Subject: Twin-rotor troweling robot for our hire fleet

Hello,

We hire concrete finishing machines to contractors. Crews are short of people who can finish a floor, and we want nobody standing on fresh concrete. Please design a twin-rotor concrete troweling robot, steered by radio from the edge of the slab. We would take 150 a year, at a works cost of no more than €20,000 each.

It must float wet concrete at about 35 rpm with pans, then burnish the hard slab with bare blades at 130 rpm or more. Drive power is 4.5 kW, and it charges from our 72 V chargers. We need a working width of at least 1.7 m, 350 m² an hour, and two hours' floating on a charge. It must turn on the spot, move sideways along a wall and leave no track. No more than 100 mm along a wall may be left for hand work. The blades of both rotors should adjust together, up to 20°, and no hand control may need more than 80 N. It carries 17 litres of mist water.

To fit our vans and site hoists it may measure 2,300 x 1,200 x 850 mm and weigh 650 kg with water. It is lifted by forks 120 mm wide and 45 mm thick, set at 520 mm centres.

Hirers are not gentle. The machine will hit walls and columns, be coated in slurry and be hosed down every evening, in weather up to 35 °C. Blades and pans wear out, so one spare blade and one spare pan must fit either rotor. Emergency stops to EN ISO 13850 must be within reach from both long sides.

Regards,
Fleet purchasing

## Design

## What the slab does to the machine

I design for a working weight of 5,600 N (571 kg). Two load cases follow from how it moves.

- **Travel.** Each rotor leans and stands on its rim with half the weight, 2,800 N. At a friction of 0.3, spin takes 0.3 x 2,800 x 0.458 = 385 N m.
- **Turn on the spot.** Both rotors lean the same way, so one stands on its outer rim and the other on its inner. The inner rim bears (495 + 447) / 990 = 95%, about 5,300 N. Spin then takes 728 N m, for seconds.

## Moving without a track

| Choice | Option | Outcome |
|---|---|---|
| Travel | Four driven wheels | At 650 kg each carries 1.6 kN; on a 100 x 50 mm patch that is 0.32 MPa, which marks wet concrete |
| | **Leaning rotors** | Upright, two pans spread 650 kg over 1.3 m², 5 kPa; uneven friction drives and steers |
| Rotor spacing | Overlapping blades | No strip left between them, but full pans cannot overlap |
| | **Separate rotors, 990 mm apart** | Takes pans; leaves a strip in the middle |
| Rotor drive | One 4.5 kW motor with cross shafts | Shafts must follow two tilting rotors and fill the middle |
| | **One 2.25 kW motor per rotor** | Only cables and hoses cross the tilts |
| Sideways travel | Side tilt on one rotor | 840 N acts 447 mm off centre and yaws the machine with 375 N m |
| | **Side tilt on both** | The two yawing moments cancel |

The pans are 960 mm across. When both lean 4° outward, which swings the pans toward each other below the pivots, their rims stay about 10 mm apart. The guard is 2,030 x 1,054 mm.

## Holding a leaning rotor

Each drive unit hangs in a cradle, the cradle in a ring, and the ring between two 15 mm chassis plates that lie across the fork pockets. Ball-screw cylinders push on levers of 190 mm.

- Drive tilt: 5,300 x 0.447 = 2,370 N m, or 12.5 kN. The cylinder is rated 14 kN.
- Side tilt: 2,800 x 0.447 = 1,250 N m, or 6.6 kN. A smaller 7 kN cylinder is enough, which serves the cost target.

A stroke of ±14 mm gives 4.2° at the buffers, and 40 mm/s gives 12° a second. With both tilts at 4.5°, the corners of fully pitched blades would touch the fork pockets.

The reducer carries torque only. Weight and tilting moment go through a spindle in two tapered roller bearings. Its 60 mm shaft sees 2,370 N m / 21,100 mm³ = 112 MPa. With the pans off, one blade arm may carry the whole turn load: 5,300 N x 333 mm / 6,280 mm³ = 281 MPa in its 40 mm journal at the hub's face, before the notch effect. Both are therefore tempered 42CrMo4; fatigue at their notches is still to be worked out.

## Two speeds from one gear

The motor gives 14.3 N m to 1,500 rpm and turns up to 5,250. Through 35:1 at 94% that is 470 N m up to 43 rpm, and 150 rpm at most. Travel uses 82% of the rated torque, and a turn uses 77% of the 941 N m peak. The motor lies flat on a right-angle reducer. Standing on it, the motor would reach 372 + 208 = 580 mm and break through the deck at 420.

## Pitching eight blades with one crank

Powered pitch would need at least one more actuator and drive, so the cost target decides for a hand crank. A 16 x 2 ball screw lifts a nut 46 mm in 23 turns. Two Bowden cables lift forks, which push a plate on each rotor down 24 mm and pitch its blades to 25°. At the nut's rated 7.2 kN the grip needs 7,200 x 2 / (2π x 53) = 43 N before losses. A roller clutch and a friction washer keep the load from driving the crank back.

The pans are clipped over the blades, so they come off first: back off a thumb screw, turn the pan 20° and lift the machine by its fork pockets. Each pan has clips for both senses of rotation. The blades are symmetrical, so one spare fits either rotor.

## Keeping slurry out and heat moving

The electrics sit under a hood that is sealed by a foam gasket. Its deck is 8 mm aluminium, which leads heat to the liquid-cooled rotor drives and to the air below. Coolant ports pass through the deck, so no hose is joined inside the hood. At 35 °C outside and the drives' limit of 65 °C, the 35 W/K radiator sheds 1,050 W. Travel loses about as much (27% of 3.9 kW), so full power needs a heat balance before release.

Motor and side-cylinder cables hang in half-circle loops that open and close with the tilt. Pitch sheaths bend no tighter than R70.

## Making 150 a year

This volume does not repay press tools. Standard tube, laser-cut plate and pieces shared by both sides serve the cost target.

| Pieces | Material | Process | What it asks of the shape |
|---|---|---|---|
| Frame, guard, column | S235 tube | Saw, weld, powder coat | Straight cuts; vents in closed tubes |
| Chassis plates, rings, cradles | S355, 15 and 20 mm | Laser, drill, bore, weld | Flat plates; shims at the pivots take up weld scatter |
| Hood, skirts, slopes | DC01, 1.5 and 2 mm | Laser; hood shoulders rolled | Single curves |
| Deck | Aluminium 6061-T6 | Laser, tap, anodise | All threads from above |
| Spindles, arms | 42CrMo4 | Turn, mill; spindles ground | Filleted shoulders |
| Spindle housings, pressure plates | C45 | Turn | Round sections |
| Spider hubs | Ductile iron | Sand cast, machine | 2° draft from mid height |
| Pans | S235, 4 mm | Spin | Round, with an open rim |
| Blades | Wear steel 450 HB, 2 mm | Laser, drill | Flat |
| Water tank | HDPE | Rotational moulding | Rounded edges, even wall |
| Crank, column cap | Aluminium 6061-T6 | Mill | Cut from a block |

Motors, reducers, cylinders, bearings, ball screw, battery, drives, pumps and lamps are bought.

## Building and servicing it

Weld and coat the frame. Build each gimbal with its spindle, reducer and motor on the bench, then lower it through the open end slope and slide it home. Fit the pitch gear and spider from below, then the column, tank and pumps. The deck follows with its electrics, then slopes, hood, skirts and pans. For service the skirts swing out on hinges and two doors open into the hood. The battery charges in place.

## Check against the brief

- **Size:** met, 2,030 x 1,054 x 756 mm over guard and beacon; on fully pitched blades it stands about 780 mm high.
- **Mass:** met by estimate; weigh the first machine. The pieces add up to about 557 kg before cables, coolant and 17 kg of water. That is over the 520 kg in my specification and, with water, slightly over the 571 kg that the load cases assume.
- **Forks:** met; pockets are 132 x 52 mm clear at 518 mm centres.
- **Working width:** met, 1.90 m over flat blades, about 1.88 m over pitched ones and 1.90 m over the pans' flats. A straight pass leaves some 80 mm untouched between the rotors, and about 104 mm on pitched blades, so passes must be offset.
- **Wall strip:** met with pans and flat blades, at most 73 mm upright and about 86 mm when the rotor leans 4° onto its wall side. Open on pitched blades: 1 mm to spare is less than welding scatter, so the guard's long sides must move in; to be measured on the first machine. Only their trailing edges touch, out to 443 mm from the rotor's axis. Along a long side that leaves 527 - 443 = 84 mm upright and, as the lean draws the edges in, 527 - 442 + 14 = 99 mm leaning; at an end it leaves 92 mm leaning. This is why the blades' corners are only rounded, to 10 mm: with 30 mm cut off them, the strip would be 119 mm.
- **350 m² an hour:** to be tested; it needs 3.1 m a minute before any overlap, or 4.2 with passes offset in pairs to close the strip.
- **Turning, sideways travel, no track:** torque suffices, at 82% and 77%; the leaning rims' pressure must be worked out, then tested on wet concrete.
- **Floating at 35 rpm, 4.5 kW:** met, 470 N m against 385, from 2 x 2.25 kW.
- **72 V chargers:** open. The socket needs a pilot signal; the buyer must confirm plug, pilot and voltage.
- **Burnishing at 130 rpm:** to be tested. The gearing allows 150 rpm, but only 135 N m is left there, enough for a friction of about 0.1 on a leaning rotor, so the slab must be hard. At travel's 0.3 it misses even upright, where the blades take 0.3 x 2,800 x 0.285 = 239 N m: the buyer must then allow more power.
- **Two hours:** to be tested. Constant travel at 35 rpm takes 2 x 385 N m x 3.7 rad/s, about 3.9 kW at 73% efficiency, from 8.2 kWh: 2.1 hours before pumps and lamps. Their 0.15 kW makes it 2.0, with the battery drained flat, so it needs more capacity.
- **Blade angle:** met, 25°, both rotors together.
- **Crank force:** to be tested; about 60 N expected with losses. Winding down takes at least 7.2 x (0.7 - 0.3) / 0.053 = 54 N; the washer's highest friction must be limited to suit.
- **Water:** to be tested; the tank's room is about 17.3 litres, but the grooves in its roof trap some 0.36 of air. That leaves 16.9, to which the full filler hose adds some 0.5.
- **Spares:** met for blades and pans.
- **Radio steering, knocks, hosing down, 35 °C:** to be tested.
- **Emergency stops:** within reach, 247 mm in from each long side; a button at each of two opposite hood corners cuts the contactor and all drive torque; conformity to be tested.
- **Works cost:** not costed; due before release, against €20,000. Small side cylinders, hand pitch, standard stock and shared pieces serve it.

Weak spots still open: the side cylinders work at 94% of their rating in sideways travel, and cables and coolant take some of the rest; above 607 kg they need a larger size. At full pitch, with both tilts at their 4.2° buffers, the blades' corners pass only about 3 mm under the fork pockets, to be proved on the first machine; failing that, the stroke must shrink. Changing the battery means taking the hood off.

design.py (build123d, millimetres) builds the pieces and their assembly, and ends with product, the parts list, where each made piece names the folder of its shop programs. Its other words: bodies: what moves as one, the first standing still; joins: how the copies of a body hold; joints: a tree, each at 0 in the pose drawn; stops: copies that meet at the end of a range; loops: pins that close a linkage; couples: gears, screws, belts and cables; followers: pushed along until they touch; cables: drawn only; order: each copy with the way it comes from, and how far; show: about six seconds of the product at work; yearly: how many are made in a year; spec: the ratings, loads, sizes and flows of such a product; drives: what moves each axis; tools: tool points with their payload. Part 1 of 5:

FILE: design.py
"""Twin-rotor concrete troweling robot: X runs through both rotors, Y is the way it travels, the slab is z = 0."""

import math
from collections import namedtuple

from build123d import *


def sin(angle):
    return math.sin(math.radians(angle))


def cos(angle):
    return math.cos(math.radians(angle))


def tan(angle):
    return math.tan(math.radians(angle))


# ---- Tube sections: width, height, wall; the corner radius is so many walls
TUBE_CORNER = 1.5
FLAT_TUBE = (30, 15, 2)
POST_TUBE = (30, 20, 2)
RAIL_TUBE = (50, 20, 2)
SQUARE_TUBE = (30, 30, 2)
POCKET_TUBE = (140, 60, 4)
COLUMN_TUBE = (50, 50, 3)

# ---- Frame
BODY_X, BODY_Y = 575, 367  # half sizes of deck and hood
GUARD_X, GUARD_Y, GUARD_CUT, GUARD_Z = 1015, 527, 112, 91  # outline, cut corners, top face
POCKET_X = 259
POCKET_Z = GUARD_Z + POCKET_TUBE[1]  # top face
MOUTH_W, MOUTH_H, MOUTH_DEPTH, MOUTH_T = 200, 67, 43, 2
MOUTH_HOLE_X, MOUTH_HOLE_DEPTH, MOUTH_HOLE_D = 85, 14, 5
SILL_Y = 483  # outer face
SILL_Z = POCKET_Z + FLAT_TUBE[1]  # top face
RAIL_Z = 400  # underside of the deck rails
DECK_Z = RAIL_Z + RAIL_TUBE[1]
HOOD_Z = DECK_Z + SQUARE_TUBE[1]
POST_X = BODY_X - POST_TUBE[0]  # inner face
LEAN, FALL = 25, 35.5  # posts from upright, end slopes from level
SLOPE_Z = 402
SLOPE_RAIL_S, RUNG_Y = 392, 180
STRUT_Y = BODY_Y - FLAT_TUBE[0]  # inner face
CORNER_SET_BACK, CORNER_PANEL_IN = 3, 3
UPRIGHT_X, UPRIGHT_Y = 220, 245
STUB_D, STUB_WALL, STUB_L, STUB_Y = 30, 3, 44, 522
CHASSIS_Y, CHASSIS_T, CHASSIS_TOP, CHASSIS_LOW = 143, 15, 212, 138  # outer face, thickness, edges
CHASSIS_BELLY, CHASSIS_WINDOW_D, HOSE_GROMMET_BORE = (350, 640), 30, 24
CHASSIS_WINDOWS = [(x, (POCKET_Z + CHASSIS_TOP) / 2) for x in (-110, 0, 110)]  # the hoses cross here
SHELF_X, SHELF_Y, SHELF_T = 230, (265, 440), 5
TAB_W, TAB_LONG, TAB_SHORT, TAB_T = 24, 18, 12, 5  # the hole lies 18 from one end and 12 from the other
TAB_SCREW_HOLE = 6  # leaves an M5 screw 0.5 a side for the scatter of a welded tab
DECK_T, DECK_GAP = 8, 3  # aluminium, which leads the heat of tilt drives and converter to the rotor drives' cold plates and to the air below
DECK_TOP = DECK_Z + DECK_T
DECK_SCREWS = [(x, way * (BODY_Y - RAIL_TUBE[0] - TAB_SHORT)) for x in (-480, -305, 305, 480) for way in (-1, 1)]
VENT_D = 4  # lets the air out of a tube that is welded shut

# ---- Panels
PANEL_T = 1.5
SKIRT_X, SKIRT_TOP, SKIRT_FOOT, SKIRT_MID = 542, 3, 244, 124  # half length; places down the lean
WINDOW_X, WINDOW_S, WINDOW_W, WINDOW_H, WINDOW_R = 440, 112, 110, 94, 10
HINGE_X, KNUCKLE_L, KNUCKLE_D, KNUCKLE_STEP = 257, 29, 12, 37
EYE_L, EYE_D, EYE_BORE, HINGE_PIN_D, HINGE_PIN_L = 43, 10, 7, 6, 100
SLOPE_HALF, SLOPE_START, SLOPE_END, SLOPE_SCREW_Y = 342, 1, 394, 200
COOLANT_FILLER_S, WATER_FILLER_S, FILLER_THREAD, WATER_THREAD = 58, 105, 30, 52
COLUMN_HOLE_X, COLUMN_HOLE_A, COLUMN_HOLE_B = 690, 63, 62  # the oval opening, seen from above
LAMP_X, LAMP_Z, LAMP_BACK_Y = 443, 307, 340
LAMP_SCREWS = [(-30, 45), (30, 45)]  # in ears above the lamp, reached from the front
LAMP_BRACKET_W, LAMP_BRACKET_FOOT, LAMP_BRACKET_T = 90, 235, 5
NOZZLE_X, NOZZLE_Y, NOZZLE_Z, NOZZLE_TAB = 532, 478, 137, 26

# ---- Hood
HOOD_TOP, HOOD_R, HOOD_T = 695, 45, 2
HOOD_FLANGE_W, HOOD_FLANGE_T, HOOD_FLANGE_Z = 25, 6, HOOD_Z + 3.5  # a flat bar all round the inside of its foot
HOOD_GASKET_W, HOOD_GASKET_T, HOOD_GASKET_IN = 20, 5, 3  # the flange squeezes it by 30%
HOOD_SCREW_X, HOOD_SCREW_Y = 270, BODY_Y - SQUARE_TUBE[0] / 2
SLEEVE_D, SLEEVE_BORE, SLEEVE_HOLE, SLEEVE_L = 12, 8, 12.4, HOOD_FLANGE_Z - RAIL_Z  # the screws go up through sleeves, on which the flange stops
HOOD_PIN_X, HOOD_PIN_D, HOOD_PIN_L, HOOD_PIN_SHANK = 500, 10, 24, 6  # two cones lead the hood onto the band
BUTTON_X, BUTTON_Y, PANEL_HOLE = 476, 280, 22.5
DOOR_Y, DOOR_Z, OPENING_W, OPENING_H, DOOR_GAP = -95, 550, 500, 165, 3
DOOR_W, DOOR_H, DOOR_DEPTH = OPENING_W - 2 * DOOR_GAP, OPENING_H - 2 * DOOR_GAP, 18
DOOR_PIVOT_IN, DOOR_ROD_D, DOOR_ROD_HOLE = 9, 6, 6.3
DOOR_PIVOT = DOOR_W / 2 - 12  # the door's heel swings 1.5 clear of the opening
LATCH_FROM_MIDDLE, CAM_REACH, CAM_W, CAM_T, CAM_SQUARE = 175, 58, 20, 4, 8
CAM_LIFT, CAM_RAMP = 2.5, 25  # ramps on its edges and nose draw the door onto its gasket
JAMB_W, JAMB_H, JAMB_T, JAMB_IN, STILE_X = 520, 173, 3, 25.5, 253  # ledges, stiles and jamb form a gutter that drains over the sill
COAMING_X, COAMING_Y, COAMING_R, COAMING_T, COAMING_H = 218, 70, 15, 3, 20  # its middle line and its flat bar
GASKET_W, GASKET_T = 12, 6  # the coaming's edge sinks a third into the shut door's foam
RECESS_Y, RECESS_W, RECESS_H, RECESS_DEPTH = 248, 70, 85, 23
SOCKET_Z, SWITCH_Z, SWITCH_WINDOW_H = 545, 588, 72

# ---- Gimbals, measured from the rotor's axis with +X outward
# A leaning rotor stands on its rim. In straight travel it bears half of the machine's weight there, and in a turn on the spot, when both pans
# lean the same way, the inner rim bears 95%: cylinders, pivots, spindle and arms are sized to bear that for good
TRAVEL_N, TURN_N, RIM_ARM, FRICTION = 2800, 5300, 447, 0.3
ROTOR_X, PIVOT_Z, TILT = 495, 175, 4
BAR_T, RING_X, RING_Y = 20, 111, 118  # plate thickness; the ring's outer faces
RING_LOW, RING_ARCH, RING_TOP = 145, 158, 209  # its ends rise to the arch where the pitch fork passes under them
Spherical = namedtuple("Spherical", "bore d ball_w ring_w ball_d")
PIVOT_BEARING, EYE_BEARING = Spherical(20, 35, 16, 12, 29), Spherical(16, 32, 21, 15, 28.6)  # ISO 12240-1, series E and K
TRUNNION_SPIGOT_D, TRUNNION_FLANGE_D, TRUNNION_FLANGE_T, SHIM_T = 25, 60, 10, 1  # shims are added or left out to take up the scatter of welding
TRUNNION_SCREWS = [(22.5 * cos(a), 22.5 * sin(a)) for a in (45, 135, 225, 315)]
TRUNNION_REACH = CHASSIS_Y - RING_Y  # from the face that carries a trunnion to the face that carries its bearing
CHEEK_X, CHEEK_T, CRADLE_Z, CRADLE_T, CRADLE_Y = RING_X - TRUNNION_REACH, 20, 221, 15, 84
CRADLE_TOP = CRADLE_Z + CRADLE_T
CYLINDER_L, EYE_R, PIN_D, CLEVIS_W, CLEVIS_SLOT = 240, 25, EYE_BEARING.bore, 44, 22  # pin to pin; lever ends; pins; forks
CYLINDER_Z, SIDE_PIN_Y = 365, -18
DRIVE_PIN_Y, SIDE_PIN_X = BAR_T / 2 - RING_Y, BAR_T / 2 - RING_X
# Each tilt's cylinder: its piece, rated and peak thrust, the side of its square body, and where its motor ends. Only the drive tilt meets a turn's load
Actuator = namedtuple("Actuator", "name rated peak body motor_end")
ACTUATORS = {"drive": Actuator("Cylinder", 14000, 24000, 80, 198), "side": Actuator("Side cylinder", 7000, 12000, 60, 188)}
CYLINDER_SPEED, CYLINDER_STROKE = 40, 28  # the end buffers stop the gimbal at 4.2 degrees, before a pitched blade's corner meets a fork pocket
ANCHOR_FOOT, PACKER_L, PACKER_H, PACKER_T = 124, 160, 56, TRUNNION_REACH - CHASSIS_T  # a packer joins each cylinder's anchor to its chassis plate

# ---- Spindle and its drive
SHAFT_TIGHT, SEAT_TIGHT, BUSH_TIGHT = 0.02, 0.025, 0.04  # interference on the diameter: m5 shafts, N7 seats, wrapped bushes
HOUSING_D, HOUSING_LOW, HOUSING_TOP, HOUSING_FLANGE_D, HOUSING_WAIST_D = 122, 140, 252, 170, 92
SEAT_D, JOURNAL_D, TAPER_T, CUP_W = 100, 65, 23, 17.5  # tapered roller bearing 32013 X
LOWER_CONE_Z, UPPER_CUP_Z = 152, 209
UPPER_CONE_Z = UPPER_CUP_Z + TAPER_T
SEAL_D, SEAL_W, SEAL_LAND_Z, SLIDE_D = 75, 10, 138, 60
LOCK_NUT_D, LOCK_NUT_H, LOCK_NUT_PITCH = 85, 12, 2  # KM13
SPINDLE_LOW, SPINDLE_THREAD_TOP, SPINDLE_TOP, DRIVE_END_D = 21.5, 247, 338, 50
HUB_TAPER, HUB_TIGHT = 1 / 10, 0.07  # DIN 1448; the hub is warmed, and the end screw draws it on by 0.7
HUB_KEY, DRIVE_KEY = (16, 10, 36, 43), (14, 9, 80, 294)  # DIN 6885 A: width, height, length, height of the middle
HUB_KEY_FLOOR, DRIVE_KEY_SINK, KEY_TIGHT, KEY_ANGLE, CENTRE_DEPTH = 22.5, 5.5, 0.02, 225, 3.5  # the keys lie between two arms
REDUCER_SCREW, REDUCER_SCREWS = 12, [(75 * cos(a), 75 * sin(a)) for a in (45, 135, 225, 315)]
REDUCER_D, REDUCER_FLANGE_T, REDUCER_SHAFT_D, REDUCER_SHAFT_L, RATIO = 140, 14, 70, 104, 35
MOTOR_Z, MOTOR_Y, MOTOR_FLANGE, MOTOR_FLANGE_T = 312, 105, 130, 12
MOTOR_SCREWS = [(72.5 * cos(a), 72.5 * sin(a)) for a in (45, 135, 225, 315)]
# The motor gives its full torque up to its rated speed (470 N m to 43 rpm at the rotor, for floating wet concrete), and its full 2.25 kW from there
# to its top speed (135 N m at 150 rpm, for burnishing). Travel takes 82% of the rated torque, and the seconds of a turn on the spot 77% of the peak
MOTOR_NM, MOTOR_PEAK_NM, MOTOR_RPM, MOTOR_TOP_RPM, REDUCER_YIELD = 14.3, 28.6, 1500, 5250, 0.94

# ---- Rotor
PAN_D, PAN_FLAT_D, PAN_T, PAN_RIM, PAN_KNEE = 960, 916, 4, 35, 6  # the last two: the rim's angle and the radius into it, which starts 1.3 outside the blades' corners
BLADE_IN, BLADE_OUT, BLADE_W, BLADE_T, BLADE_R = 120, 450, 150, 2, 10  # the last: its corners, which let a pitched blade's trailing edge reach close to a wall
BLADE_MID = (BLADE_IN + BLADE_OUT) / 2
BLADE_BAR_L, BLADE_BAR_W, BLADE_BAR_H = 280, 40, 10
CLIP_L, CLIP_LIP, CLIP_T, CLIP_R, CLIP_TWIN = 24, 115, 4, 406, 25  # each clip has a twin for the other sense, so many degrees on
CLIP_H = BLADE_T + BLADE_BAR_H + 1 + CLIP_T  # its lip passes 1 above the blade's bar
CATCH_X, CATCH_L, CATCH_LIFT = -(BLADE_W + BLADE_BAR_W) / 2 - 4, 12, 8  # a thumb screw in one lip stands behind the bar
RIVETS, RIVET_D, RIVET_HEAD = [(x, y) for x in (-130, 0, 130) for y in (-11, 11)], 6, 8.6
BLADE_BOLTS = (-110, 75)
ARM_AF, ARM_IN, ARM_HEX, ARM_OUT, ARM_JOURNAL, ARM_FILLET = 46, 37, 120, 390, 40, 6  # the root
ARM_STEP, ARM_RAMP = 190, 7.5  # from here the top falls with the bending moment, and so passes under the fork pockets
ARM_FLANK, ARM_FLANK_R, ARM_TIP_W, ARM_TIP_H, ARM_SPOT_D = 250, 8, 36, 21, 20  # the outer end is milled slim, and spot faced for its bolt
ARM_Z = PAN_T + BLADE_T + BLADE_BAR_H + ARM_AF / 2
DOG_R, DOG_L, DOG_GROOVE_D, DOG_GROOVE_W = 43.5, 12, 35, 6
HUB_R, HUB_ARM_W, HUB_BOSS_D, HUB_LOW, HUB_TOP, HUB_DRAFT = 114, 74, 134, 8, 70, 2
ARM_BUSH_D, ARM_BUSH_L, ARM_BUSH_IN, NIPPLE_R = 44, 30, 48, 81  # two bushes an arm, greased between them
RETAINER_D, RETAINER_T = 64, 10
LEVER_R, LEVER_T, LEVER_BOSS, LEVER_REACH, BUTTON_R = 131, 20, 32, 50, 25  # the last: the crown of the adjusting bolt
PLATE_Z, PLATE_D, PLATE_T, PLATE_STEP_D, PLATE_BORE, PLATE_BUSH_L = 97, 295, 10, 92, 65, 30
PLATE_ROOT_T, PLATE_FILLET, PLATE_CONE_D = 12, 5, 156  # on a leaning rotor one lift lever bears on the plate, which thickens toward its hub
THRUST_Z, THRUST_BORE, THRUST_D, THRUST_W = 115, 85, 120, 18  # ball bearing 6917
COLLAR_D, COLLAR_LOW, COLLAR_TOP, COLLAR_LIP_D = 161, 111, 137, 113
COLLAR_FLAT, COLLAR_RELIEF = 78, 64  # the flats for the fork, and the one that passes the cheek
FORK_Z, FORK_T, FORK_Y = 123, 12, COLLAR_FLAT + 1
FORK_PIN_D, FORK_PIN_L, FORK_PIN_SUNK, FORK_PIN_SCREWED = 12, 30, 16, 16  # ISO 7379 and ISO 8734; the sunk half takes the bending
FORK_X, TAIL_X, TAIL_Z, TAIL_W, TAIL_H = CHEEK_X - CHEEK_T / 2, 225, 103, 40, 20
ROPE_D, SHEATH_D, SHEATH_BEND, SHEATH_SOCKET, BALL_D, BALL_SOCKET, ROPE_SLOT = 5, 10, 70, 12, 12, 9, 6
ADJUSTER_D, ADJUSTER_PITCH, ADJUSTER_SCREWED, ADJUSTER_HEAD, ADJUSTER_Z = 16, 1.5, 36, 8, 198
PITCH = 25
PHASE = (-42, -10)  # where the first arm of the right and of the left rotor stands
SENSE = (1, -1)  # the right rotor turns anticlockwise, the left clockwise

# ---- Pitch column
COLUMN_X, COLUMN_Y, COLUMN_TOP = 720, 265, 530
COLUMN_SHELF_T, FOOT_L, FOOT_W, FOOT_T = 8, 94, 70, 6
COLUMN_LOW = CHASSIS_TOP + FOOT_T
FOOT_SCREWS = [(x, y) for x in (-37, 37) for y in (-22, 22)]
WIRES = [(14, -14), (-14, 14)]  # opposite each other, so that the ropes do not cock the nut
CAP_T, CAP_SPIGOT, CAP_SCREW_DROP = 8, 40, 9
SLIDER, SEAM_RELIEF = 42.6, 2  # passes the narrowest tube of EN 10219, and its seam, which is laid toward +x or -x
CAP_TOP = COLUMN_TOP + CAP_T
SCREW_D, SCREW_LEAD, SCREW_NECK_D, SCREW_THREAD_D, SCREW_END_D, CRANK_PIN_D = 16, 2, 12, 10, 8, 3  # ball screw
SCREW_COLLAR_D, SCREW_COLLAR_T = 34, 4
CAP_LOW = COLUMN_TOP - CAP_SPIGOT
RACE_D, RACE_BORE, RACE_H, RACE_Z, RACE_ROOM_D = 30, 17, 4, 525, 31  # needle thrust bearing AXK 1730 between two washers
# Load brake: the screw hangs on a bronze washer, on a sleeve that a roller clutch lets turn only toward more pitch. Greased, the washer holds
# 0.7 N m a kN at the least, and the ball screw drives back with 0.3: the crank stays where it is let go, and is wound down against the washer
FRICTION_D, FRICTION_T, BRAKE_FLANGE_D, BRAKE_FLANGE_T = 22, 1.5, 29, 3.5
CLUTCH_D, CLUTCH_BORE, CLUTCH_L, STOP_WASHER_T = 22, 16, 26, 2.5  # drawn-cup roller clutch HFL 1626
NUT_D, NUT_H, NUT_NOSE_D, NUT_NOSE_L, NUT_STROKE, YOKE_H = 30, 33, 26, 12, 46, 30
YOKE_LOW = CAP_LOW - NUT_STROKE - YOKE_H
NUT_LOW = YOKE_LOW - NUT_H
CRANK_Z = CAP_TOP + SCREW_COLLAR_T
CRANK_R, CRANK_HUB_D, CRANK_HUB_H, CRANK_ARM_H, CRANK_END_D, CRANK_PIN_Z, PLUNGER_R = 53, 24, 26, 12, 20, 19, 21
LOCK_D, LOCK_DEPTH, LOCK_LIFT, LOCK_STEP = 4, 3.5, 4.5, 45  # the plunger's pin drops into a ring of holes in the cap
GRIP_L, GRIP_LOW_D, GRIP_TOP_D, GRIP_SHANK = 46, 18, 25, 30

# ---- Water and cooling
TANK_L, TANK_W, TANK_H, TANK_R, TANK_WALL, TANK_GROOVE = 350, 500, 116, 20, 5, 4
TANK_INLET = (195, 66)  # (y, z) in the left wall
TANK_OUTLET, TANK_DRAIN, TANK_VENT = (-140, -215), (0, -215), (0, 60)  # (x, y) in the floor, the floor and the roof
BOSS_D, BOSS_L, PORT_D = 24, 12, 8
FILL_D, FILL_BORE, FILL_HOSE_D, FILL_SPIGOT_L = 38, 32, 46, 45  # passes 20 l/min on the last 35 mm of head
BREATHER_L, ELBOW_DROP, ELBOW_REACH = 55, 10, 28  # the breather ends 40 above the filler's lip, so a full tank shows in the neck
STRAP_W, STRAP_T, STRAP_FOOT, STRAP_SCREW_X = 20, 2, 28, 194
STRAP_Y = CHASSIS_Y - CHASSIS_T / 2
SHELF_TOP = POCKET_Z + SHELF_T

# ---- Bought units on the deck and the shelves: length, width, height, places, screw, screw places
Unit = namedtuple("Unit", "length width height places screw screws")
EAR_T = 4
DECK_UNITS = {
    "Battery": Unit(600, 440, 215, [(0, 0)], 5, [(x, y) for x in (-260, -90, 90, 260) for y in (-230, 230)]),
    "Rotor drive": Unit(120, 170, 65, [(475, 150), (-475, -150)], 5, [(0, -93), (0, 93)]),
    "Tilt drive": Unit(60, 110, 50, [(425, -98), (500, -98), (-425, 98), (-500, 98)], 5, [(0, -63), (0, 63)]),
    "Converter": Unit(170, 70, 45, [(0, 286)], 5, [(-93, 0), (93, 0)]),
    "Distribution block": Unit(130, 50, 45, [(-200, 286)], 5, [(-73, 0), (73, 0)]),
    "Contactor": Unit(60, 60, 70, [(-400, 275)], 5, [(-38, 0), (38, 0)]),
    "Header tank": Unit(56, 56, 70, [(266, 275)], 5, [(-18, 36), (18, -36)]),
    "Isolator bracket": Unit(30, 80, 165, [(-500, -18)], 5, [(-18, -26), (-18, 26)]),
    "Fuse": Unit(36, 90, 40, [(-350, 150)], 5, [(0, -53), (0, 53)]),
    "Charge fuse": Unit(36, 90, 40, [(-352, -70)], 5, [(0, -53), (0, 53)]),
    "Charge relay": Unit(60, 80, 55, [(-358, -193)], 5, [(-38, 0), (38, 0)]),
    "Hood socket": Unit(120, 36, 30, [(-462, -278)], 5, [(-45, 26), (45, -26)]),
    "Receiver": Unit(66, 100, 35, [(355, 140)], 5, [(0, -58), (0, 58)]),
    "Safety relay": Unit(100, 46, 75, [(180, -286)], 5, [(-58, 0), (58, 0)]),
    "Attitude sensor": Unit(56, 56, 26, [(0, -286)], 5, [(-36, 0), (36, 0)]),
}
FRONT_UNITS = {
    "Spray pump": Unit(150, 76, 80, [(10, -340)], 5, [(0, -46), (0, 46)]),
    "Spray valve": Unit(50, 70, 60, [(165, -340)], 5, [(0, -43), (0, 43)]),
}
REAR_UNITS = {
    "Radiator": Unit(270, 64, 150, [(-40, 312)], 5, [(-143, 0), (143, 0)]),
    "Coolant pump": Unit(70, 70, 70, [(185, 333)], 5, [(0, -43), (0, 43)]),
}
UNITS = DECK_UNITS | FRONT_UNITS | REAR_UNITS
# A rotor drive's base is a cold plate. Its ports, and the header tank's tails, reach down through the deck, so no hose is joined inside the hood
DRIVE_PORTS, DRIVE_BOSS_D, DRIVE_BOSS_L, COLD_PLATE_T = [(5, 72, 45), (-40, 72, 90)], 20, DECK_T + 1, 14  # inlet and outlet: place, and the turn of its elbow
HEADER_TAILS, HEADER_TAIL_L, HEADER_NECK_H = [(-18, 16, 10), (0, 16, 10), (18, 16, 7)], DECK_T + 22, 28  # bleed, fill and overflow: place, diameter
# The isolator stands at mid height in the left door's window, with its knob toward the door and its terminals behind its bracket
ISOLATOR_Z, ISOLATOR_D, ISOLATOR_L, ISOLATOR_FLANGE, ISOLATOR_FLANGE_T = DOOR_Z - DECK_TOP, 56, 50, 70, 5
ISOLATOR_SCREWS = [(x, y) for x in (-27, 27) for y in (-27, 27)]
# Split sealing grommets, each also turned half round: its place, and the place in it and the diameter of each cable
GROMMETS = {"Motor grommet": ((355, 283), [(7, -3, 14), (-9, -3, 7), (-2, 11, 6)]), "Side grommet": ((340, -30), [(-8, 0, 9)]),
            "Drive grommet": ((495, -262), [(-6, -7, 9), (8, 3, 6)]), "Pump grommet": ((150, 283), [(-5, 0, 6), (5, 0, 6)])}
GROMMET_HOLE = 44
BOARD_AT, BOARD_L, BOARD_W, BOARD_R, BOARD_T, BOARD_LIFT = (390, -225), 130, 100, 3, 1.6, 10
COVER_LIFT, COVER_EAVE = 25, 6
BOARD_HOLES = [(x * (BOARD_L / 2 - 5), y * (BOARD_W / 2 - 5)) for x in (-1, 1) for y in (-1, 1)]
# The board's terminals: place, number of poles
TERMINALS = {"supply": ((-42, 42), 2), "bus": ((-15, 42), 4), "stop": ((14, 42), 2),
             "lamps": ((-39, -42), 2), "spray": ((-13, -42), 2), "cooling": ((13, -42), 2), "beacon": ((39, -42), 2)}

# ---- Metric screws: pitch, clearance hole
METRIC = {3: (0.5, 3.4), 4: (0.7, 4.5), 5: (0.8, 5.5), 6: (1, 6.6), 8: (1.25, 9), 10: (1.5, 11), 12: (1.75, 13.5), 16: (2, 17.5)}
X, Y, Z, ORIGIN = Vector(1, 0, 0), Vector(0, 1, 0), Vector(0, 0, 1), Vector(0, 0, 0)
ON_BASE = (Align.CENTER, Align.CENTER, Align.MIN)

# ---- The leaning faces; z points out of the machine
SKIRT = Plane((0, -BODY_Y, RAIL_Z), x_dir=X, z_dir=(0, -cos(LEAN), sin(LEAN)))
SLOPE = Plane((BODY_X, 0, SLOPE_Z), x_dir=(cos(FALL), 0, -sin(FALL)), z_dir=(sin(FALL), 0, cos(FALL)))
UNDER_SLOPE_Z = SLOPE_Z - FLAT_TUBE[1] / cos(FALL)


def under_slope(z):
    """The x at which the struts' underside passes height z."""
    return BODY_X + (UNDER_SLOPE_Z - z) / tan(FALL)


CORNER_TOP = Vector(BODY_X, CORNER_SET_BACK - BODY_Y, UNDER_SLOPE_Z)
CORNER_FOOT = Vector(BODY_X, CORNER_SET_BACK - SILL_Y, POCKET_Z)
CORNER_TIP = Vector(under_slope(POCKET_Z), CORNER_SET_BACK - BODY_Y, POCKET_Z)
CORNER = Plane(CORNER_FOOT, x_dir=CORNER_TIP - CORNER_FOOT, z_dir=(CORNER_TIP - CORNER_FOOT).cross(CORNER_TOP - CORNER_FOOT))
# The skirt's hinge line lies half a knuckle above the sill, with the eyes against the skirt's inner face
HINGE_IN = PANEL_T + EYE_D / 2
HINGE_S = (RAIL_Z - SILL_Z - KNUCKLE_D / 2 - HINGE_IN * sin(LEAN)) / cos(LEAN)
SKIRT_TOP_SCREW = TAB_SHORT + TUBE_CORNER * RAIL_TUBE[2] * (1 - sin(LEAN) - cos(LEAN))
SKIRT_FOOT_SCREW = (RAIL_Z - SILL_Z - (PANEL_T + TAB_T) * sin(LEAN)) / cos(LEAN) - TAB_LONG
SKIRT_SCREWS = [(POST_X - TAB_SHORT, -SKIRT_MID), (TAB_SHORT - POST_X, -SKIRT_MID), (0, -SKIRT_TOP_SCREW), (0, -SKIRT_FOOT_SCREW)]
SLOPE_SCREWS = [(s, y) for s in (TAB_LONG, SLOPE_RAIL_S - TAB_LONG) for y in (-SLOPE_SCREW_Y, SLOPE_SCREW_Y)]
# The pitch linkage, from the blades back to the crank
BUTTON_H = PLATE_Z - BUTTON_R - ARM_Z
PLATE_STROKE = BUTTON_H * (1 - cos(PITCH)) + LEVER_REACH * sin(PITCH)
FORK_ANGLE = math.degrees(math.atan(PLATE_STROKE / FORK_X))


# ======== Features that many pieces share ========

Drilling = namedtuple("Drilling", "at along d depth thread pitch reamed sink", defaults=(0, 0, False, 0))


def tapped(at, along, size, depth, blind=False, pitch=0):
    """A tapped hole: through a wall that is depth thick, or blind with that much thread."""
    pitch = pitch or METRIC[size][0]
    return Drilling(Vector(at), along, size, depth + 3 * pitch * blind, depth, pitch)


def drilled(at, along, d, depth, reamed=False, sink=0):
    return Drilling(Vector(at), along, d, depth, reamed=reamed, sink=sink)


def drill(holes):
    """Cuts the holes in the part that is being built; a thread is plain at its major diameter."""
    for hole in holes:
        core = (hole.d - hole.pitch) / 2
        section = [(0, 0), (hole.d / 2, 0), (hole.d / 2, hole.depth), (0, hole.depth)]
        if hole.thread and hole.depth > hole.thread:
            section[2:] = [(hole.d / 2, hole.thread), (core, hole.thread), (core, hole.depth), (0, hole.depth + 0.6 * core)]
        if hole.sink:
            section[1:2] = [(hole.sink / 2, 0), (hole.d / 2, (hole.sink - hole.d) / 2)]
        frame = Plane(hole.at, z_dir=hole.along)
        revolve(frame * Plane.XZ.location * outline(section), Axis(hole.at, hole.along), mode=Mode.SUBTRACT)


def outline(corners):
    """A flat face through the corners (x, y); a third number rounds that corner."""
    face = Face(Wire.make_polygon([corner[:2] for corner in corners]))
    for x, y, radius in (corner for corner in corners if len(corner) == 3):
        face = face.fillet_2d(radius, [face.vertices().sort_by_distance((x, y, 0))[0]])
    return face if face.normal_at().Z > 0 else -face


def spun(section, mode=Mode.ADD):
    """Revolves the section (radius, z) about Z into the part that is being built."""
    revolve(Plane.XZ * outline(section), Axis.Z, mode=mode)


def holes_at(places, d):
    """Round holes in the sketch that is being built."""
    with Locations(*places):
        Circle(d / 2, mode=Mode.SUBTRACT)


def peg(at, along, d, length, mode=Mode.ADD):
    """A cylinder that starts at a point, in the part that is being built."""
    add(Solid.make_cylinder(d / 2, length, Plane(at, z_dir=along)), mode=mode)


def hexagon(across_flats, z, height, mode=Mode.ADD):
    corners = [(across_flats / 2 / cos(30) * cos(a), across_flats / 2 / cos(30) * sin(a)) for a in range(0, 360, 60)]
    extrude(Pos(0, 0, z) * outline(corners), height, dir=Z, mode=mode)


def flat_plate(corners, thickness, holes=(), drillings=()):
    """A laser-cut plate on z = 0; holes are (places, diameter), drillings follow in a jig or on the mill."""
    with BuildPart() as part:
        with BuildSketch():
            add(outline(corners))
            for places, d in holes:
                holes_at(places, d)
        extrude(amount=thickness)
        drill(drillings)
    return part.part


def flat_frame(outside, inside, thickness, holes=()):
    """A frame on z = 0 between two oblongs, each (half length, half width, corner radius)."""
    with BuildPart() as part:
        with BuildSketch():
            for (x, y, radius), mode in ((outside, Mode.ADD), (inside, Mode.SUBTRACT)):
                RectangleRounded(2 * x, 2 * y, radius, mode=mode)
            for places, d in holes:
                holes_at(places, d)
        extrude(amount=thickness)
    return part.part


def oblong(x0, x1, y0, y1, radius=0):
    return [(x, y, radius) if radius else (x, y) for x, y in ((x0, y0), (x1, y0), (x1, y1), (x0, y1))]


def eye(x, y):
    """The round end of a lever that points along +y, as two corners, anticlockwise."""
    return [(x + EYE_R, y + EYE_R, EYE_R - 1), (x - EYE_R, y + EYE_R, EYE_R - 1)]


def folded(path, thickness, width):
    """A strip bent along the path (x, z) of its middle, on an inner radius of one thickness; it is centred on y = 0."""
    with BuildPart() as part:
        with BuildSketch(Plane.XZ):
            with BuildLine():
                FilletPolyline(*path, radius=1.5 * thickness)
                offset(amount=thickness / 2, side=Side.BOTH, kind=Kind.ARC)
            make_face()
        extrude(amount=width / 2, both=True)
        for end, before in ((path[0], path[1]), (path[-1], path[-2])):
            tip = Vector(end[0], 0, end[1])
            with Locations(Plane(tip, x_dir=Y, z_dir=tip - Vector(before[0], 0, before[1]))):
                Box(width, 2 * thickness, thickness, align=ON_BASE, mode=Mode.SUBTRACT)
    return part.part


def flange(side, length, width, depth, thickness, gap=0.0, ear=0.0):
    """Adds one wall, bent up on an inner radius of one thickness, to a tray whose outside measures length x width; above the bend, ears lengthen it."""
    reach, span = (length / 2, width) if side % 180 == 0 else (width / 2, length)
    root = reach - 2 * thickness
    section = outline([(root - 1, 0), (reach, 0, 2 * thickness), (reach, depth), (reach - thickness, depth),
                       (reach - thickness, thickness, thickness - 0.01), (root - 1, thickness)])
    extrude(Rot(0, 0, side) * Plane.XZ.location * section, span / 2 - gap, both=True)
    if ear:
        extrude(Rot(0, 0, side) * Plane.XZ.location * outline(oblong(reach - thickness, reach, 2 * thickness, depth)), span / 2 - gap + ear, both=True)


Tube = namedtuple("Tube", "section place length start end")


def tube(section, through, along, up, first, last):
    """A length of tube on a line, between two planes (point, normal): its place, length, and each end's mitre and bevel."""
    frame, ends = Plane(through, x_dir=along, z_dir=up), []
    for point, normal in (first, last):
        nx, ny, nz = (Vector(normal).dot(axis) for axis in (frame.x_dir, frame.y_dir, frame.z_dir))
        ends.append(((Vector(point) - frame.origin).dot(Vector(normal)) / nx, math.degrees(math.atan(-ny / nx)), math.degrees(math.atan(-nz / nx))))
    return Tube(section, frame.location * Pos(ends[0][0], 0, 0), ends[1][0] - ends[0][0], ends[0][1:], ends[1][1:])


def sawn(length_of_tube, drillings=()):
    """The tube along X from x = 0, with its two saw cuts."""
    (width, height, wall), _, length, start, end = length_of_tube
    with BuildPart() as part:
        with BuildSketch(Plane.YZ.offset(-100)):
            RectangleRounded(width, height, TUBE_CORNER * wall)
            RectangleRounded(width - 2 * wall, height - 2 * wall, (TUBE_CORNER - 1) * wall, mode=Mode.SUBTRACT)
        extrude(amount=length + 200)
        for x, (mitre, bevel), keep in ((0, start, Keep.TOP), (length, end, Keep.BOTTOM)):
            split(bisect_by=Plane((x, 0, 0), z_dir=(1, -tan(mitre), -tan(bevel))), keep=keep)
        drill(drillings)
    return part.part


def sleeve(d, bore, length, edge=0.0):
    """A ring or a short round tube on z = 0."""
    with BuildPart() as part:
        Cylinder(d / 2, length, align=ON_BASE)
        Cylinder(bore / 2, length, align=ON_BASE, mode=Mode.SUBTRACT)
        if edge:
            chamfer(part.edges().filter_by(GeomType.CIRCLE), edge)
    return part.part


# ======== Frame ========

def across(x=None, y=None, z=None):
    """The plane at that x, y or z, as a point and a normal."""
    normal = X if x is not None else Y if y is not None else Z
    return Vector(x or 0, y or 0, z or 0), normal


def guard_tube(k):
    """The tube along the k-th edge of the guard, mitred to its neighbours."""
    half = [(GUARD_CUT - GUARD_X, -GUARD_Y), (GUARD_X - GUARD_CUT, -GUARD_Y), (GUARD_X, GUARD_CUT - GUARD_Y), (GUARD_X, GUARD_Y - GUARD_CUT)]
    corners = [Vector(way * x, way * y, GUARD_Z - FLAT_TUBE[1] / 2) for way in (1, -1) for x, y in half]
    before, along, after = ((corners[(k + i + 1) % 8] - corners[(k + i) % 8]).normalized() for i in (-1, 0, 1))
    return tube(FLAT_TUBE, corners[k] + Z.cross(along) * FLAT_TUBE[0] / 2, along, Z, (corners[k], before + along), (corners[k + 1], along + after))


def rim_tube(section, z, long):
    """One side of a mitred rectangle that is flush with the hood."""
    middle = z + section[1] / 2
    if long:
        return tube(section, (0, section[0] / 2 - BODY_Y, middle), X, Z, ((-BODY_X, -BODY_Y, 0), X - Y), ((BODY_X, -BODY_Y, 0), X + Y))
    return tube(section, (BODY_X - section[0] / 2, 0, middle), Y, Z, ((BODY_X, -BODY_Y, 0), X + Y), ((BODY_X, BODY_Y, 0), Y - X))


def on_slope(s, y):
    """The middle of a flat tube whose top lies in the slope."""
    return SLOPE.from_local_coords((s, y, -FLAT_TUBE[1] / 2))


def brace_tube(way):
    """The brace from the post to the strut, in the front right (1) or front left (-1) corner."""
    flip = lambda v: Vector(way * v.X, v.Y, v.Z)
    middle = CORNER.from_local_coords((0, FLAT_TUBE[0] / 2, -FLAT_TUBE[1] / 2))
    return tube(FLAT_TUBE, flip(middle), flip(CORNER.x_dir), flip(CORNER.z_dir), across(x=way * BODY_X), (flip(CORNER_TOP), flip(SLOPE.z_dir)))


GUARD_SIDE, GUARD_CORNER, GUARD_END = guard_tube(0), guard_tube(1), guard_tube(2)
DECK_RAIL, DECK_END_RAIL = rim_tube(RAIL_TUBE, RAIL_Z, True), rim_tube(RAIL_TUBE, RAIL_Z, False)
BAND, END_BAND = rim_tube(SQUARE_TUBE, DECK_Z, True), rim_tube(SQUARE_TUBE, DECK_Z, False)
POCKET = tube(POCKET_TUBE, (POCKET_X, 0, GUARD_Z + POCKET_TUBE[1] / 2), Y, Z, across(y=MOUTH_T - GUARD_Y), across(y=GUARD_Y - MOUTH_T))
SILL = tube(FLAT_TUBE, (0, FLAT_TUBE[0] / 2 - SILL_Y, SILL_Z - FLAT_TUBE[1] / 2), X, Z, across(x=-POST_X), across(x=POST_X))
POST = tube(POST_TUBE, SKIRT.from_local_coords((0, 0, -POST_TUBE[1] / 2)), SKIRT.y_dir, SKIRT.z_dir, across(z=GUARD_Z), across(z=RAIL_Z))
BEARER = tube(POST_TUBE, (UPRIGHT_X, 0, RAIL_Z + POST_TUBE[1] / 2), Y, Z, across(y=RAIL_TUBE[0] - BODY_Y), across(y=BODY_Y - RAIL_TUBE[0]))
UPRIGHT = tube(SQUARE_TUBE, (UPRIGHT_X, 0, 0), Z, X, across(z=POCKET_Z), across(z=RAIL_Z))
STRUT = tube(FLAT_TUBE, on_slope(0, 0), SLOPE.x_dir, SLOPE.z_dir, across(x=BODY_X), across(z=GUARD_Z))
SLOPE_RAIL = tube(FLAT_TUBE, on_slope(SLOPE_RAIL_S + FLAT_TUBE[0] / 2, 0), Y, SLOPE.z_dir, across(y=-STRUT_Y), across(y=STRUT_Y))
RUNG = tube(FLAT_TUBE, on_slope(0, 0), SLOPE.x_dir, SLOPE.z_dir, (on_slope(SLOPE_RAIL_S + FLAT_TUBE[0], 0), SLOPE.x_dir), across(z=GUARD_Z))
RIGHT_BRACE, LEFT_BRACE = brace_tube(1), brace_tube(-1)


def vent(length_of_tube):
    """One hole in the underside, which faces into the machine or down."""
    width, height, wall = length_of_tube.section
    return [drilled((length_of_tube.length / 2, 0, -height / 2), Z, VENT_D, wall + 1)]


def sleeve_holes(length_of_tube):
    """Through both walls, for the sleeves of the hood's screws."""
    width, height, _ = length_of_tube.section
    return [drilled((length_of_tube.length / 2 + x, BODY_Y - width / 2 - HOOD_SCREW_Y, height / 2), -Z, SLEEVE_HOLE, height) for x in (-HOOD_SCREW_X, HOOD_SCREW_X)]


BAND_HOLES = sleeve_holes(BAND) + [drilled((BAND.length / 2 + HOOD_PIN_X, 0, SQUARE_TUBE[1] / 2), -Z, HOOD_PIN_SHANK + 0.2, SQUARE_TUBE[2] + 1)]
DECK_RAIL_HOLES = sleeve_holes(DECK_RAIL)


def make_guard_side():
    return sawn(GUARD_SIDE, vent(GUARD_SIDE))


def make_guard_corner():
    return sawn(GUARD_CORNER)


def make_guard_end():
    return sawn(GUARD_END)


def make_fork_pocket():
    return sawn(POCKET)


def make_sill():
    return sawn(SILL, vent(SILL))


def make_post():
    return sawn(POST, vent(POST))


def make_upright():
    return sawn(UPRIGHT, vent(UPRIGHT))


def make_deck_rail():
    return sawn(DECK_RAIL, DECK_RAIL_HOLES)


def make_deck_end_rail():
    return sawn(DECK_END_RAIL)


def make_deck_bearer():
    return sawn(BEARER, vent(BEARER))


def make_band():
    return sawn(BAND, BAND_HOLES)


def make_end_band():
    return sawn(END_BAND)


def make_strut():
    return sawn(STRUT, vent(STRUT))


def make_slope_rail():
    return sawn(SLOPE_RAIL, vent(SLOPE_RAIL))


def make_rung():
    return sawn(RUNG, vent(RUNG))


def make_right_brace():
    return sawn(RIGHT_BRACE, vent(RIGHT_BRACE))


def make_left_brace():
    return sawn(LEFT_BRACE, vent(LEFT_BRACE))


def make_stub():
    """Socket for a transport wheel."""
    return sleeve(STUB_D, STUB_D - 2 * STUB_WALL, STUB_L)


def make_hinge_knuckle():
    return sleeve(KNUCKLE_D, HINGE_PIN_D, KNUCKLE_L)


def make_hinge_eye():
    return sleeve(EYE_D, EYE_BORE, EYE_L)


def make_hood_sleeve():
    return sleeve(SLEEVE_D, SLEEVE_BORE, SLEEVE_L)


HOOD_PIN = [(0, -3), (HOOD_PIN_SHANK / 2 - 0.5, -3), (HOOD_PIN_SHANK / 2, -2.5), (HOOD_PIN_SHANK / 2, 0), (HOOD_PIN_D / 2, 0), (HOOD_PIN_D / 2, HOOD_PIN_L / 2),
            (1.5, HOOD_PIN_L), (0, HOOD_PIN_L)]


def make_hood_pin():
    return turned(HOOD_PIN)


MOUTH_WINDOW = (POCKET_TUBE[0] - 2 * POCKET_TUBE[2], POCKET_TUBE[1] - 2 * POCKET_TUBE[2], (TUBE_CORNER - 1) * POCKET_TUBE[2])
MOUTH_WINDOW_Y = (POCKET_TUBE[1] - MOUTH_H) / 2


def make_pocket_mouth():
    """The face of a fork pocket, with its top and sides folded back along +z."""
    with BuildPart() as part:
        with BuildSketch():
            with Locations((0, -MOUTH_T)):
                Rectangle(MOUTH_W - 4 * MOUTH_T, MOUTH_H - 2 * MOUTH_T)
            with Locations((0, MOUTH_WINDOW_Y)):
                RectangleRounded(*MOUTH_WINDOW, mode=Mode.SUBTRACT)
        extrude(amount=MOUTH_T)
        for side in (0, 90, 180):
            flange(side, MOUTH_W, MOUTH_H, MOUTH_DEPTH, MOUTH_T, gap=2 * MOUTH_T)
        drill([drilled((x, MOUTH_H / 2, MOUTH_HOLE_DEPTH), -Y, MOUTH_HOLE_D, MOUTH_T) for x in (-MOUTH_HOLE_X, MOUTH_HOLE_X)])
    return part.part


def make_corner_panel():
    """The triangle between post, strut and brace; it stands on the flat of the brace, behind its rounded edge."""
    top, tip = CORNER.to_local_coords(CORNER_TOP), CORNER.to_local_coords(CORNER_TIP)
    post_shift = (CORNER_PANEL_IN + PANEL_T) * CORNER.z_dir.X / CORNER.x_dir.X
    strut_shift = CORNER_PANEL_IN * CORNER.z_dir.dot(SLOPE.z_dir) / CORNER.x_dir.dot(SLOPE.z_dir)
    at_post = lambda share: (post_shift + top.X * share, top.Y * share)
    at_strut = lambda share: (tip.X + strut_shift + (top.X - tip.X) * share, top.Y * share)
    foot, apex = FLAT_TUBE[0] / top.Y, (tip.X + strut_shift - post_shift) / tip.X
    return flat_plate([(*at_post(foot), 1), (*at_strut(foot), 1), (*at_post(apex), 1)], PANEL_T)


def trunnion_seat(x, thickness):
    """The reamed hole for a trunnion's spigot, and the threads for its flange."""
    return [drilled((x, PIVOT_Z, thickness), -Z, TRUNNION_SPIGOT_D, thickness, reamed=True, sink=TRUNNION_SPIGOT_D + 1),
            *[tapped((x + dx, PIVOT_Z + dz, thickness), -Z, 8, thickness) for dx, dz in TRUNNION_SCREWS]]


CHASSIS_HOLES = (trunnion_seat(-ROTOR_X, CHASSIS_T) + trunnion_seat(ROTOR_X, CHASSIS_T)
                 + [tapped((x, CHASSIS_TOP, CHASSIS_T / 2), -Y, 6, 14, blind=True) for x in (-STRAP_SCREW_X, STRAP_SCREW_X)])


def make_chassis_plate():
    """Lies across both fork pockets and carries the gimbals; its y is the height above the slab."""
    near, far = CHASSIS_BELLY
    half = [(near - 13, POCKET_Z, 10), (near, CHASSIS_LOW, 10), (far, CHASSIS_LOW, 20), (far + 40, POCKET_Z, 20),
            (under_slope(POCKET_Z + 3), POCKET_Z), (under_slope(POCKET_Z + 3), POCKET_Z + 3), (under_slope(CHASSIS_TOP), CHASSIS_TOP, 20)]
    return flat_plate(half + [(-x, *rest) for x, *rest in reversed(half)], CHASSIS_T, [(CHASSIS_WINDOWS, CHASSIS_WINDOW_D)], CHASSIS_HOLES)


def bearing_seat(bearing, at, depth):
    """The bored seat of a spherical bearing in the plate's upper face, and the hole through its shoulder."""
    return [drilled(at, -Z, bearing.d - SEAT_TIGHT, depth, sink=bearing.d + 1), drilled(at, -Z, bearing.d - 3, at[2])]


def eye_seat(x):
    """It holds the bearing in the middle of the plate."""
    return bearing_seat(EYE_BEARING, (x, CYLINDER_Z, BAR_T), (BAR_T + EYE_BEARING.ring_w) / 2)


ANCHOR_X = ROTOR_X - CYLINDER_L
ANCHOR_EYE = eye_seat(ANCHOR_X)

# Two holes in each wide plate hold it on the mill, and place it in the welding jig
ANCHOR_JIG, LEVER_JIG, OUTRIGGER_JIG = ([drilled((x, y, BAR_T), -Z, METRIC[6][1], BAR_T) for x, y in pair]
                                        for pair in (((ANCHOR_X, 200), (ANCHOR_X, 310)), ((0, 235), (0, 310)), ((85, 200), (190, 290))))


def make_cylinder_anchor():
    """Stands on a fork pocket, and passes the thrust of the drive-tilt cylinder through its packer into the chassis plate."""
    neck, knee, near, far = CYLINDER_Z - 36, POCKET_Z + PACKER_H, POCKET_X - ANCHOR_FOOT / 2, POCKET_X + ANCHOR_FOOT / 2
    return flat_plate([(near, POCKET_Z), (far, POCKET_Z), (far - 8, knee, 30), (ANCHOR_X + EYE_R, neck, 30), *eye(ANCHOR_X, CYLINDER_Z), (ANCHOR_X - EYE_R, neck, 30),
                       (near + 8, knee, 30)], BAR_T, drillings=ANCHOR_EYE + ANCHOR_JIG)


def make_anchor_packer():
    return flat_plate(oblong(POCKET_X - PACKER_L / 2, POCKET_X + PACKER_L / 2, POCKET_Z, POCKET_Z + PACKER_H, 2), PACKER_T)


def unit_holes(units, thickness):
    return [tapped((x + dx, y + dy, thickness), -Z, unit.screw, thickness) for unit in units.values() for x, y in unit.places for dx, dy in unit.screws]


FRONT_SHELF_HOLES, REAR_SHELF_HOLES = unit_holes(FRONT_UNITS, SHELF_T), unit_holes(REAR_UNITS, SHELF_T)


def make_pump_shelf():
    return flat_plate(oblong(-SHELF_X, SHELF_X, -SHELF_Y[1], -SHELF_Y[0], 8), SHELF_T, drillings=FRONT_SHELF_HOLES)


def make_radiator_shelf():
    return flat_plate(oblong(-SHELF_X, SHELF_X, *SHELF_Y, 8), SHELF_T, drillings=REAR_SHELF_HOLES)


COLUMN_SHELF_HOLES = [tapped((x, y, COLUMN_SHELF_T), -Z, 6, COLUMN_SHELF_T) for x, y in FOOT_SCREWS]


def make_column_shelf():
    """Reaches from the rear chassis plate to under the pitch column, which is its origin."""
    root, half = CHASSIS_Y - COLUMN_Y, FOOT_L / 2 + 3
    return flat_plate([(-half, root), (half, root), (half, FOOT_W / 2, 8), (-half, FOOT_W / 2, 8)], COLUMN_SHELF_T, [(WIRES, 22)], COLUMN_SHELF_HOLES)


TAB_HOLES = [tapped((0, 0, TAB_T), -Z, 5, TAB_T)]


def make_panel_tab():
    return flat_plate(oblong(-TAB_LONG, TAB_SHORT, -TAB_W / 2, TAB_W / 2, 1), TAB_T, drillings=TAB_HOLES)


NOZZLE_TAB_HOLES = [tapped((0, 0, TAB_T), -Z, 10, TAB_T, pitch=1)]


def make_nozzle_tab():
    return flat_plate(oblong(-NOZZLE_TAB / 2, NOZZLE_TAB / 2, -NOZZLE_TAB / 2, NOZZLE_TAB / 2, 1), TAB_T, drillings=NOZZLE_TAB_HOLES)


LAMP_BRACKET_HOLES = [tapped((x, y, LAMP_BRACKET_T), -Z, 5, LAMP_BRACKET_T) for x, y in LAMP_SCREWS]


def make_lamp_bracket():
    half = LAMP_BRACKET_W / 2
    return flat_plate([(-half, LAMP_BRACKET_FOOT - LAMP_Z, 6), (half, LAMP_BRACKET_FOOT - LAMP_Z, 6), (half, RAIL_Z - LAMP_Z), (-half, RAIL_Z - LAMP_Z)],
                      LAMP_BRACKET_T, drillings=LAMP_BRACKET_HOLES)


DECK_HOLES = unit_holes(DECK_UNITS, DECK_T) + [tapped((BOARD_AT[0] + x, BOARD_AT[1] + y, DECK_T), -Z, 3, DECK_T) for x, y in BOARD_HOLES]


def make_deck_plate():
    x, y = BODY_X - SQUARE_TUBE[0] - DECK_GAP, BODY_Y - SQUARE_TUBE[0] - DECK_GAP
    grommets = [(way * gx, way * gy) for way in (1, -1) for (gx, gy), _ in GROMMETS.values()]
    (dx, dy), (hx, hy) = UNITS["Rotor drive"].places[0], UNITS["Header tank"].places[0]
    ports = [(way * (dx + px), way * (dy + py)) for way in (1, -1) for px, py, _ in DRIVE_PORTS]
    return flat_plate(oblong(-x, x, -y, y, 8), DECK_T, [(DECK_SCREWS, TAB_SCREW_HOLE), (grommets, GROMMET_HOLE), (ports, DRIVE_BOSS_D + 2),
                                                        *[([(hx + tx, hy + ty)], d + 1) for tx, ty, d in HEADER_TAILS]], DECK_HOLES)


BRACKET = UNITS["Isolator bracket"]
BRACKET_HOLES = [tapped((0, y, ISOLATOR_Z + z), X, 5, EAR_T) for y, z in ISOLATOR_SCREWS]


def make_isolator_bracket():
    """Its face is x = 0, and its foot points toward the door"""
    strip = folded([(-BRACKET.length, EAR_T / 2), (EAR_T / 2, EAR_T / 2), (EAR_T / 2, BRACKET.height)], EAR_T, BRACKET.width)
    with BuildPart() as part:
        add(strip)
        drill([drilled(Z * ISOLATOR_Z, X, ISOLATOR_D + 1, EAR_T), *BRACKET_HOLES, *[drilled((x, y, 0), Z, METRIC[5][1], EAR_T) for x, y in BRACKET.screws]])
    return part.part


# ======== Panels ========

def make_skirt():
    """Long side panel; y = 0 is the deck rail's edge. Tongues at the top find the rail, two at the foot carry the hinge eyes."""
    with BuildPart() as part:
        with BuildSketch():
            add(outline(oblong(-SKIRT_X, SKIRT_X, -SKIRT_FOOT, -SKIRT_TOP, 2)))
            with Locations(*[(way * HINGE_X + step, -SKIRT_TOP) for way in (-1, 1) for step in (-KNUCKLE_STEP, KNUCKLE_STEP)]):
                Rectangle(KNUCKLE_L, 2 * SKIRT_TOP - 1)
            with Locations((-HINGE_X, -SKIRT_FOOT), (HINGE_X, -SKIRT_FOOT)):
                Rectangle(EYE_L, 2 * (HINGE_S - SKIRT_FOOT + 1))
            with Locations((-WINDOW_X, -WINDOW_S), (WINDOW_X, -WINDOW_S)):
                RectangleRounded(WINDOW_W, WINDOW_H, WINDOW_R, mode=Mode.SUBTRACT)
            holes_at(SKIRT_SCREWS, TAB_SCREW_HOLE)
        extrude(amount=PANEL_T)
    return part.part


def slope_panel(filler, neck, column):
    """End panel; x runs down the slope."""
    with BuildPart() as part:
        with BuildSketch():
            add(outline(oblong(SLOPE_START, SLOPE_END, -SLOPE_HALF, SLOPE_HALF, 2)))
            holes_at(SLOPE_SCREWS, TAB_SCREW_HOLE)
            holes_at([(filler, 0)], neck + 0.5)
            if column:
                with Locations(((COLUMN_HOLE_X - BODY_X) / cos(FALL), COLUMN_Y)):
                    SlotOverall(2 * COLUMN_HOLE_A / cos(FALL), 2 * COLUMN_HOLE_B, mode=Mode.SUBTRACT)
        extrude(amount=PANEL_T)
    return part.part


def make_right_slope():
    return slope_panel(COOLANT_FILLER_S, FILLER_THREAD, column=True)


def make_left_slope():
    return slope_panel(WATER_FILLER_S, WATER_THREAD, column=False)


# ======== Hood ========

BUTTONS = [(x, y) for x in (-BUTTON_X, BUTTON_X) for y in (-BUTTON_Y, BUTTON_Y)]
# Openings in the hood's ends: which end, y and z of the middle, width, height
HOOD_OPENINGS = [(1, DOOR_Y, DOOR_Z, OPENING_W, OPENING_H), (-1, DOOR_Y, DOOR_Z, OPENING_W, OPENING_H), (1, RECESS_Y, SOCKET_Z, RECESS_W, RECESS_H),
                 (-1, RECESS_Y, SWITCH_Z + (RECESS_H - SWITCH_WINDOW_H) / 2, RECESS_W, SWITCH_WINDOW_H)]
OPENING_R = 2


def hood_outline(inset):
    x, top = BODY_X - inset, HOOD_TOP - inset
    return [(-x, HOOD_Z), (x, HOOD_Z), (x, top, HOOD_R - inset), (-x, top, HOOD_R - inset)]


def make_hood_wrapper():
    """Top and both ends in one sheet."""
    with BuildPart() as part:
        with BuildSketch(Plane.XZ):
            add(outline(hood_outline(0)))
            add(outline(hood_outline(HOOD_T)), mode=Mode.SUBTRACT)
        extrude(amount=BODY_Y - HOOD_T, both=True)
        for end, y, z, width, height in HOOD_OPENINGS:
            with BuildSketch(Plane.YZ.offset(end * BODY_X)):
                with Locations((y, z)):
                    RectangleRounded(width, height, OPENING_R)
            extrude(amount=2 * HOOD_T, both=True, mode=Mode.SUBTRACT)
        drill([drilled((x, y, HOOD_TOP), -Z, PANEL_HOLE, HOOD_T) for x, y in BUTTONS])
    return part.part


def make_hood_side():
    return flat_plate(hood_outline(0), HOOD_T)


HOOD_FLANGE_X, HOOD_FLANGE_Y = BODY_X - HOOD_T - HOOD_FLANGE_W / 2, BODY_Y - HOOD_T - HOOD_FLANGE_W / 2  # the bars' middles
HOOD_FLANGE_L, END_FLANGE_L = 2 * HOOD_FLANGE_X + HOOD_FLANGE_W, 2 * HOOD_FLANGE_Y - HOOD_FLANGE_W
HOOD_FLANGE_HOLES = [*[tapped((x, HOOD_FLANGE_Y - HOOD_SCREW_Y, HOOD_FLANGE_T / 2), -Z, 6, HOOD_FLANGE_T) for x in (-HOOD_SCREW_X, HOOD_SCREW_X)],
                     drilled((HOOD_PIN_X, HOOD_FLANGE_Y - HOOD_SCREW_Y, HOOD_FLANGE_T / 2), -Z, HOOD_PIN_D + 1.5, HOOD_FLANGE_T)]
# The door's rod goes in through this hole, which the gasket shuts from below
END_FLANGE_HOLES = [drilled((DOOR_Y + DOOR_PIVOT, HOOD_FLANGE_X - BODY_X + DOOR_PIVOT_IN, HOOD_FLANGE_T / 2), -Z, DOOR_ROD_D + 1, HOOD_FLANGE_T)]


def flat_bar(length, width, height, holes):
    """Along X, about its own middle."""
    with BuildPart() as part:
        Box(length, width, height)
        drill(holes)
    return part.part


def make_hood_flange():
    return flat_bar(HOOD_FLANGE_L, HOOD_FLANGE_W, HOOD_FLANGE_T, HOOD_FLANGE_HOLES)
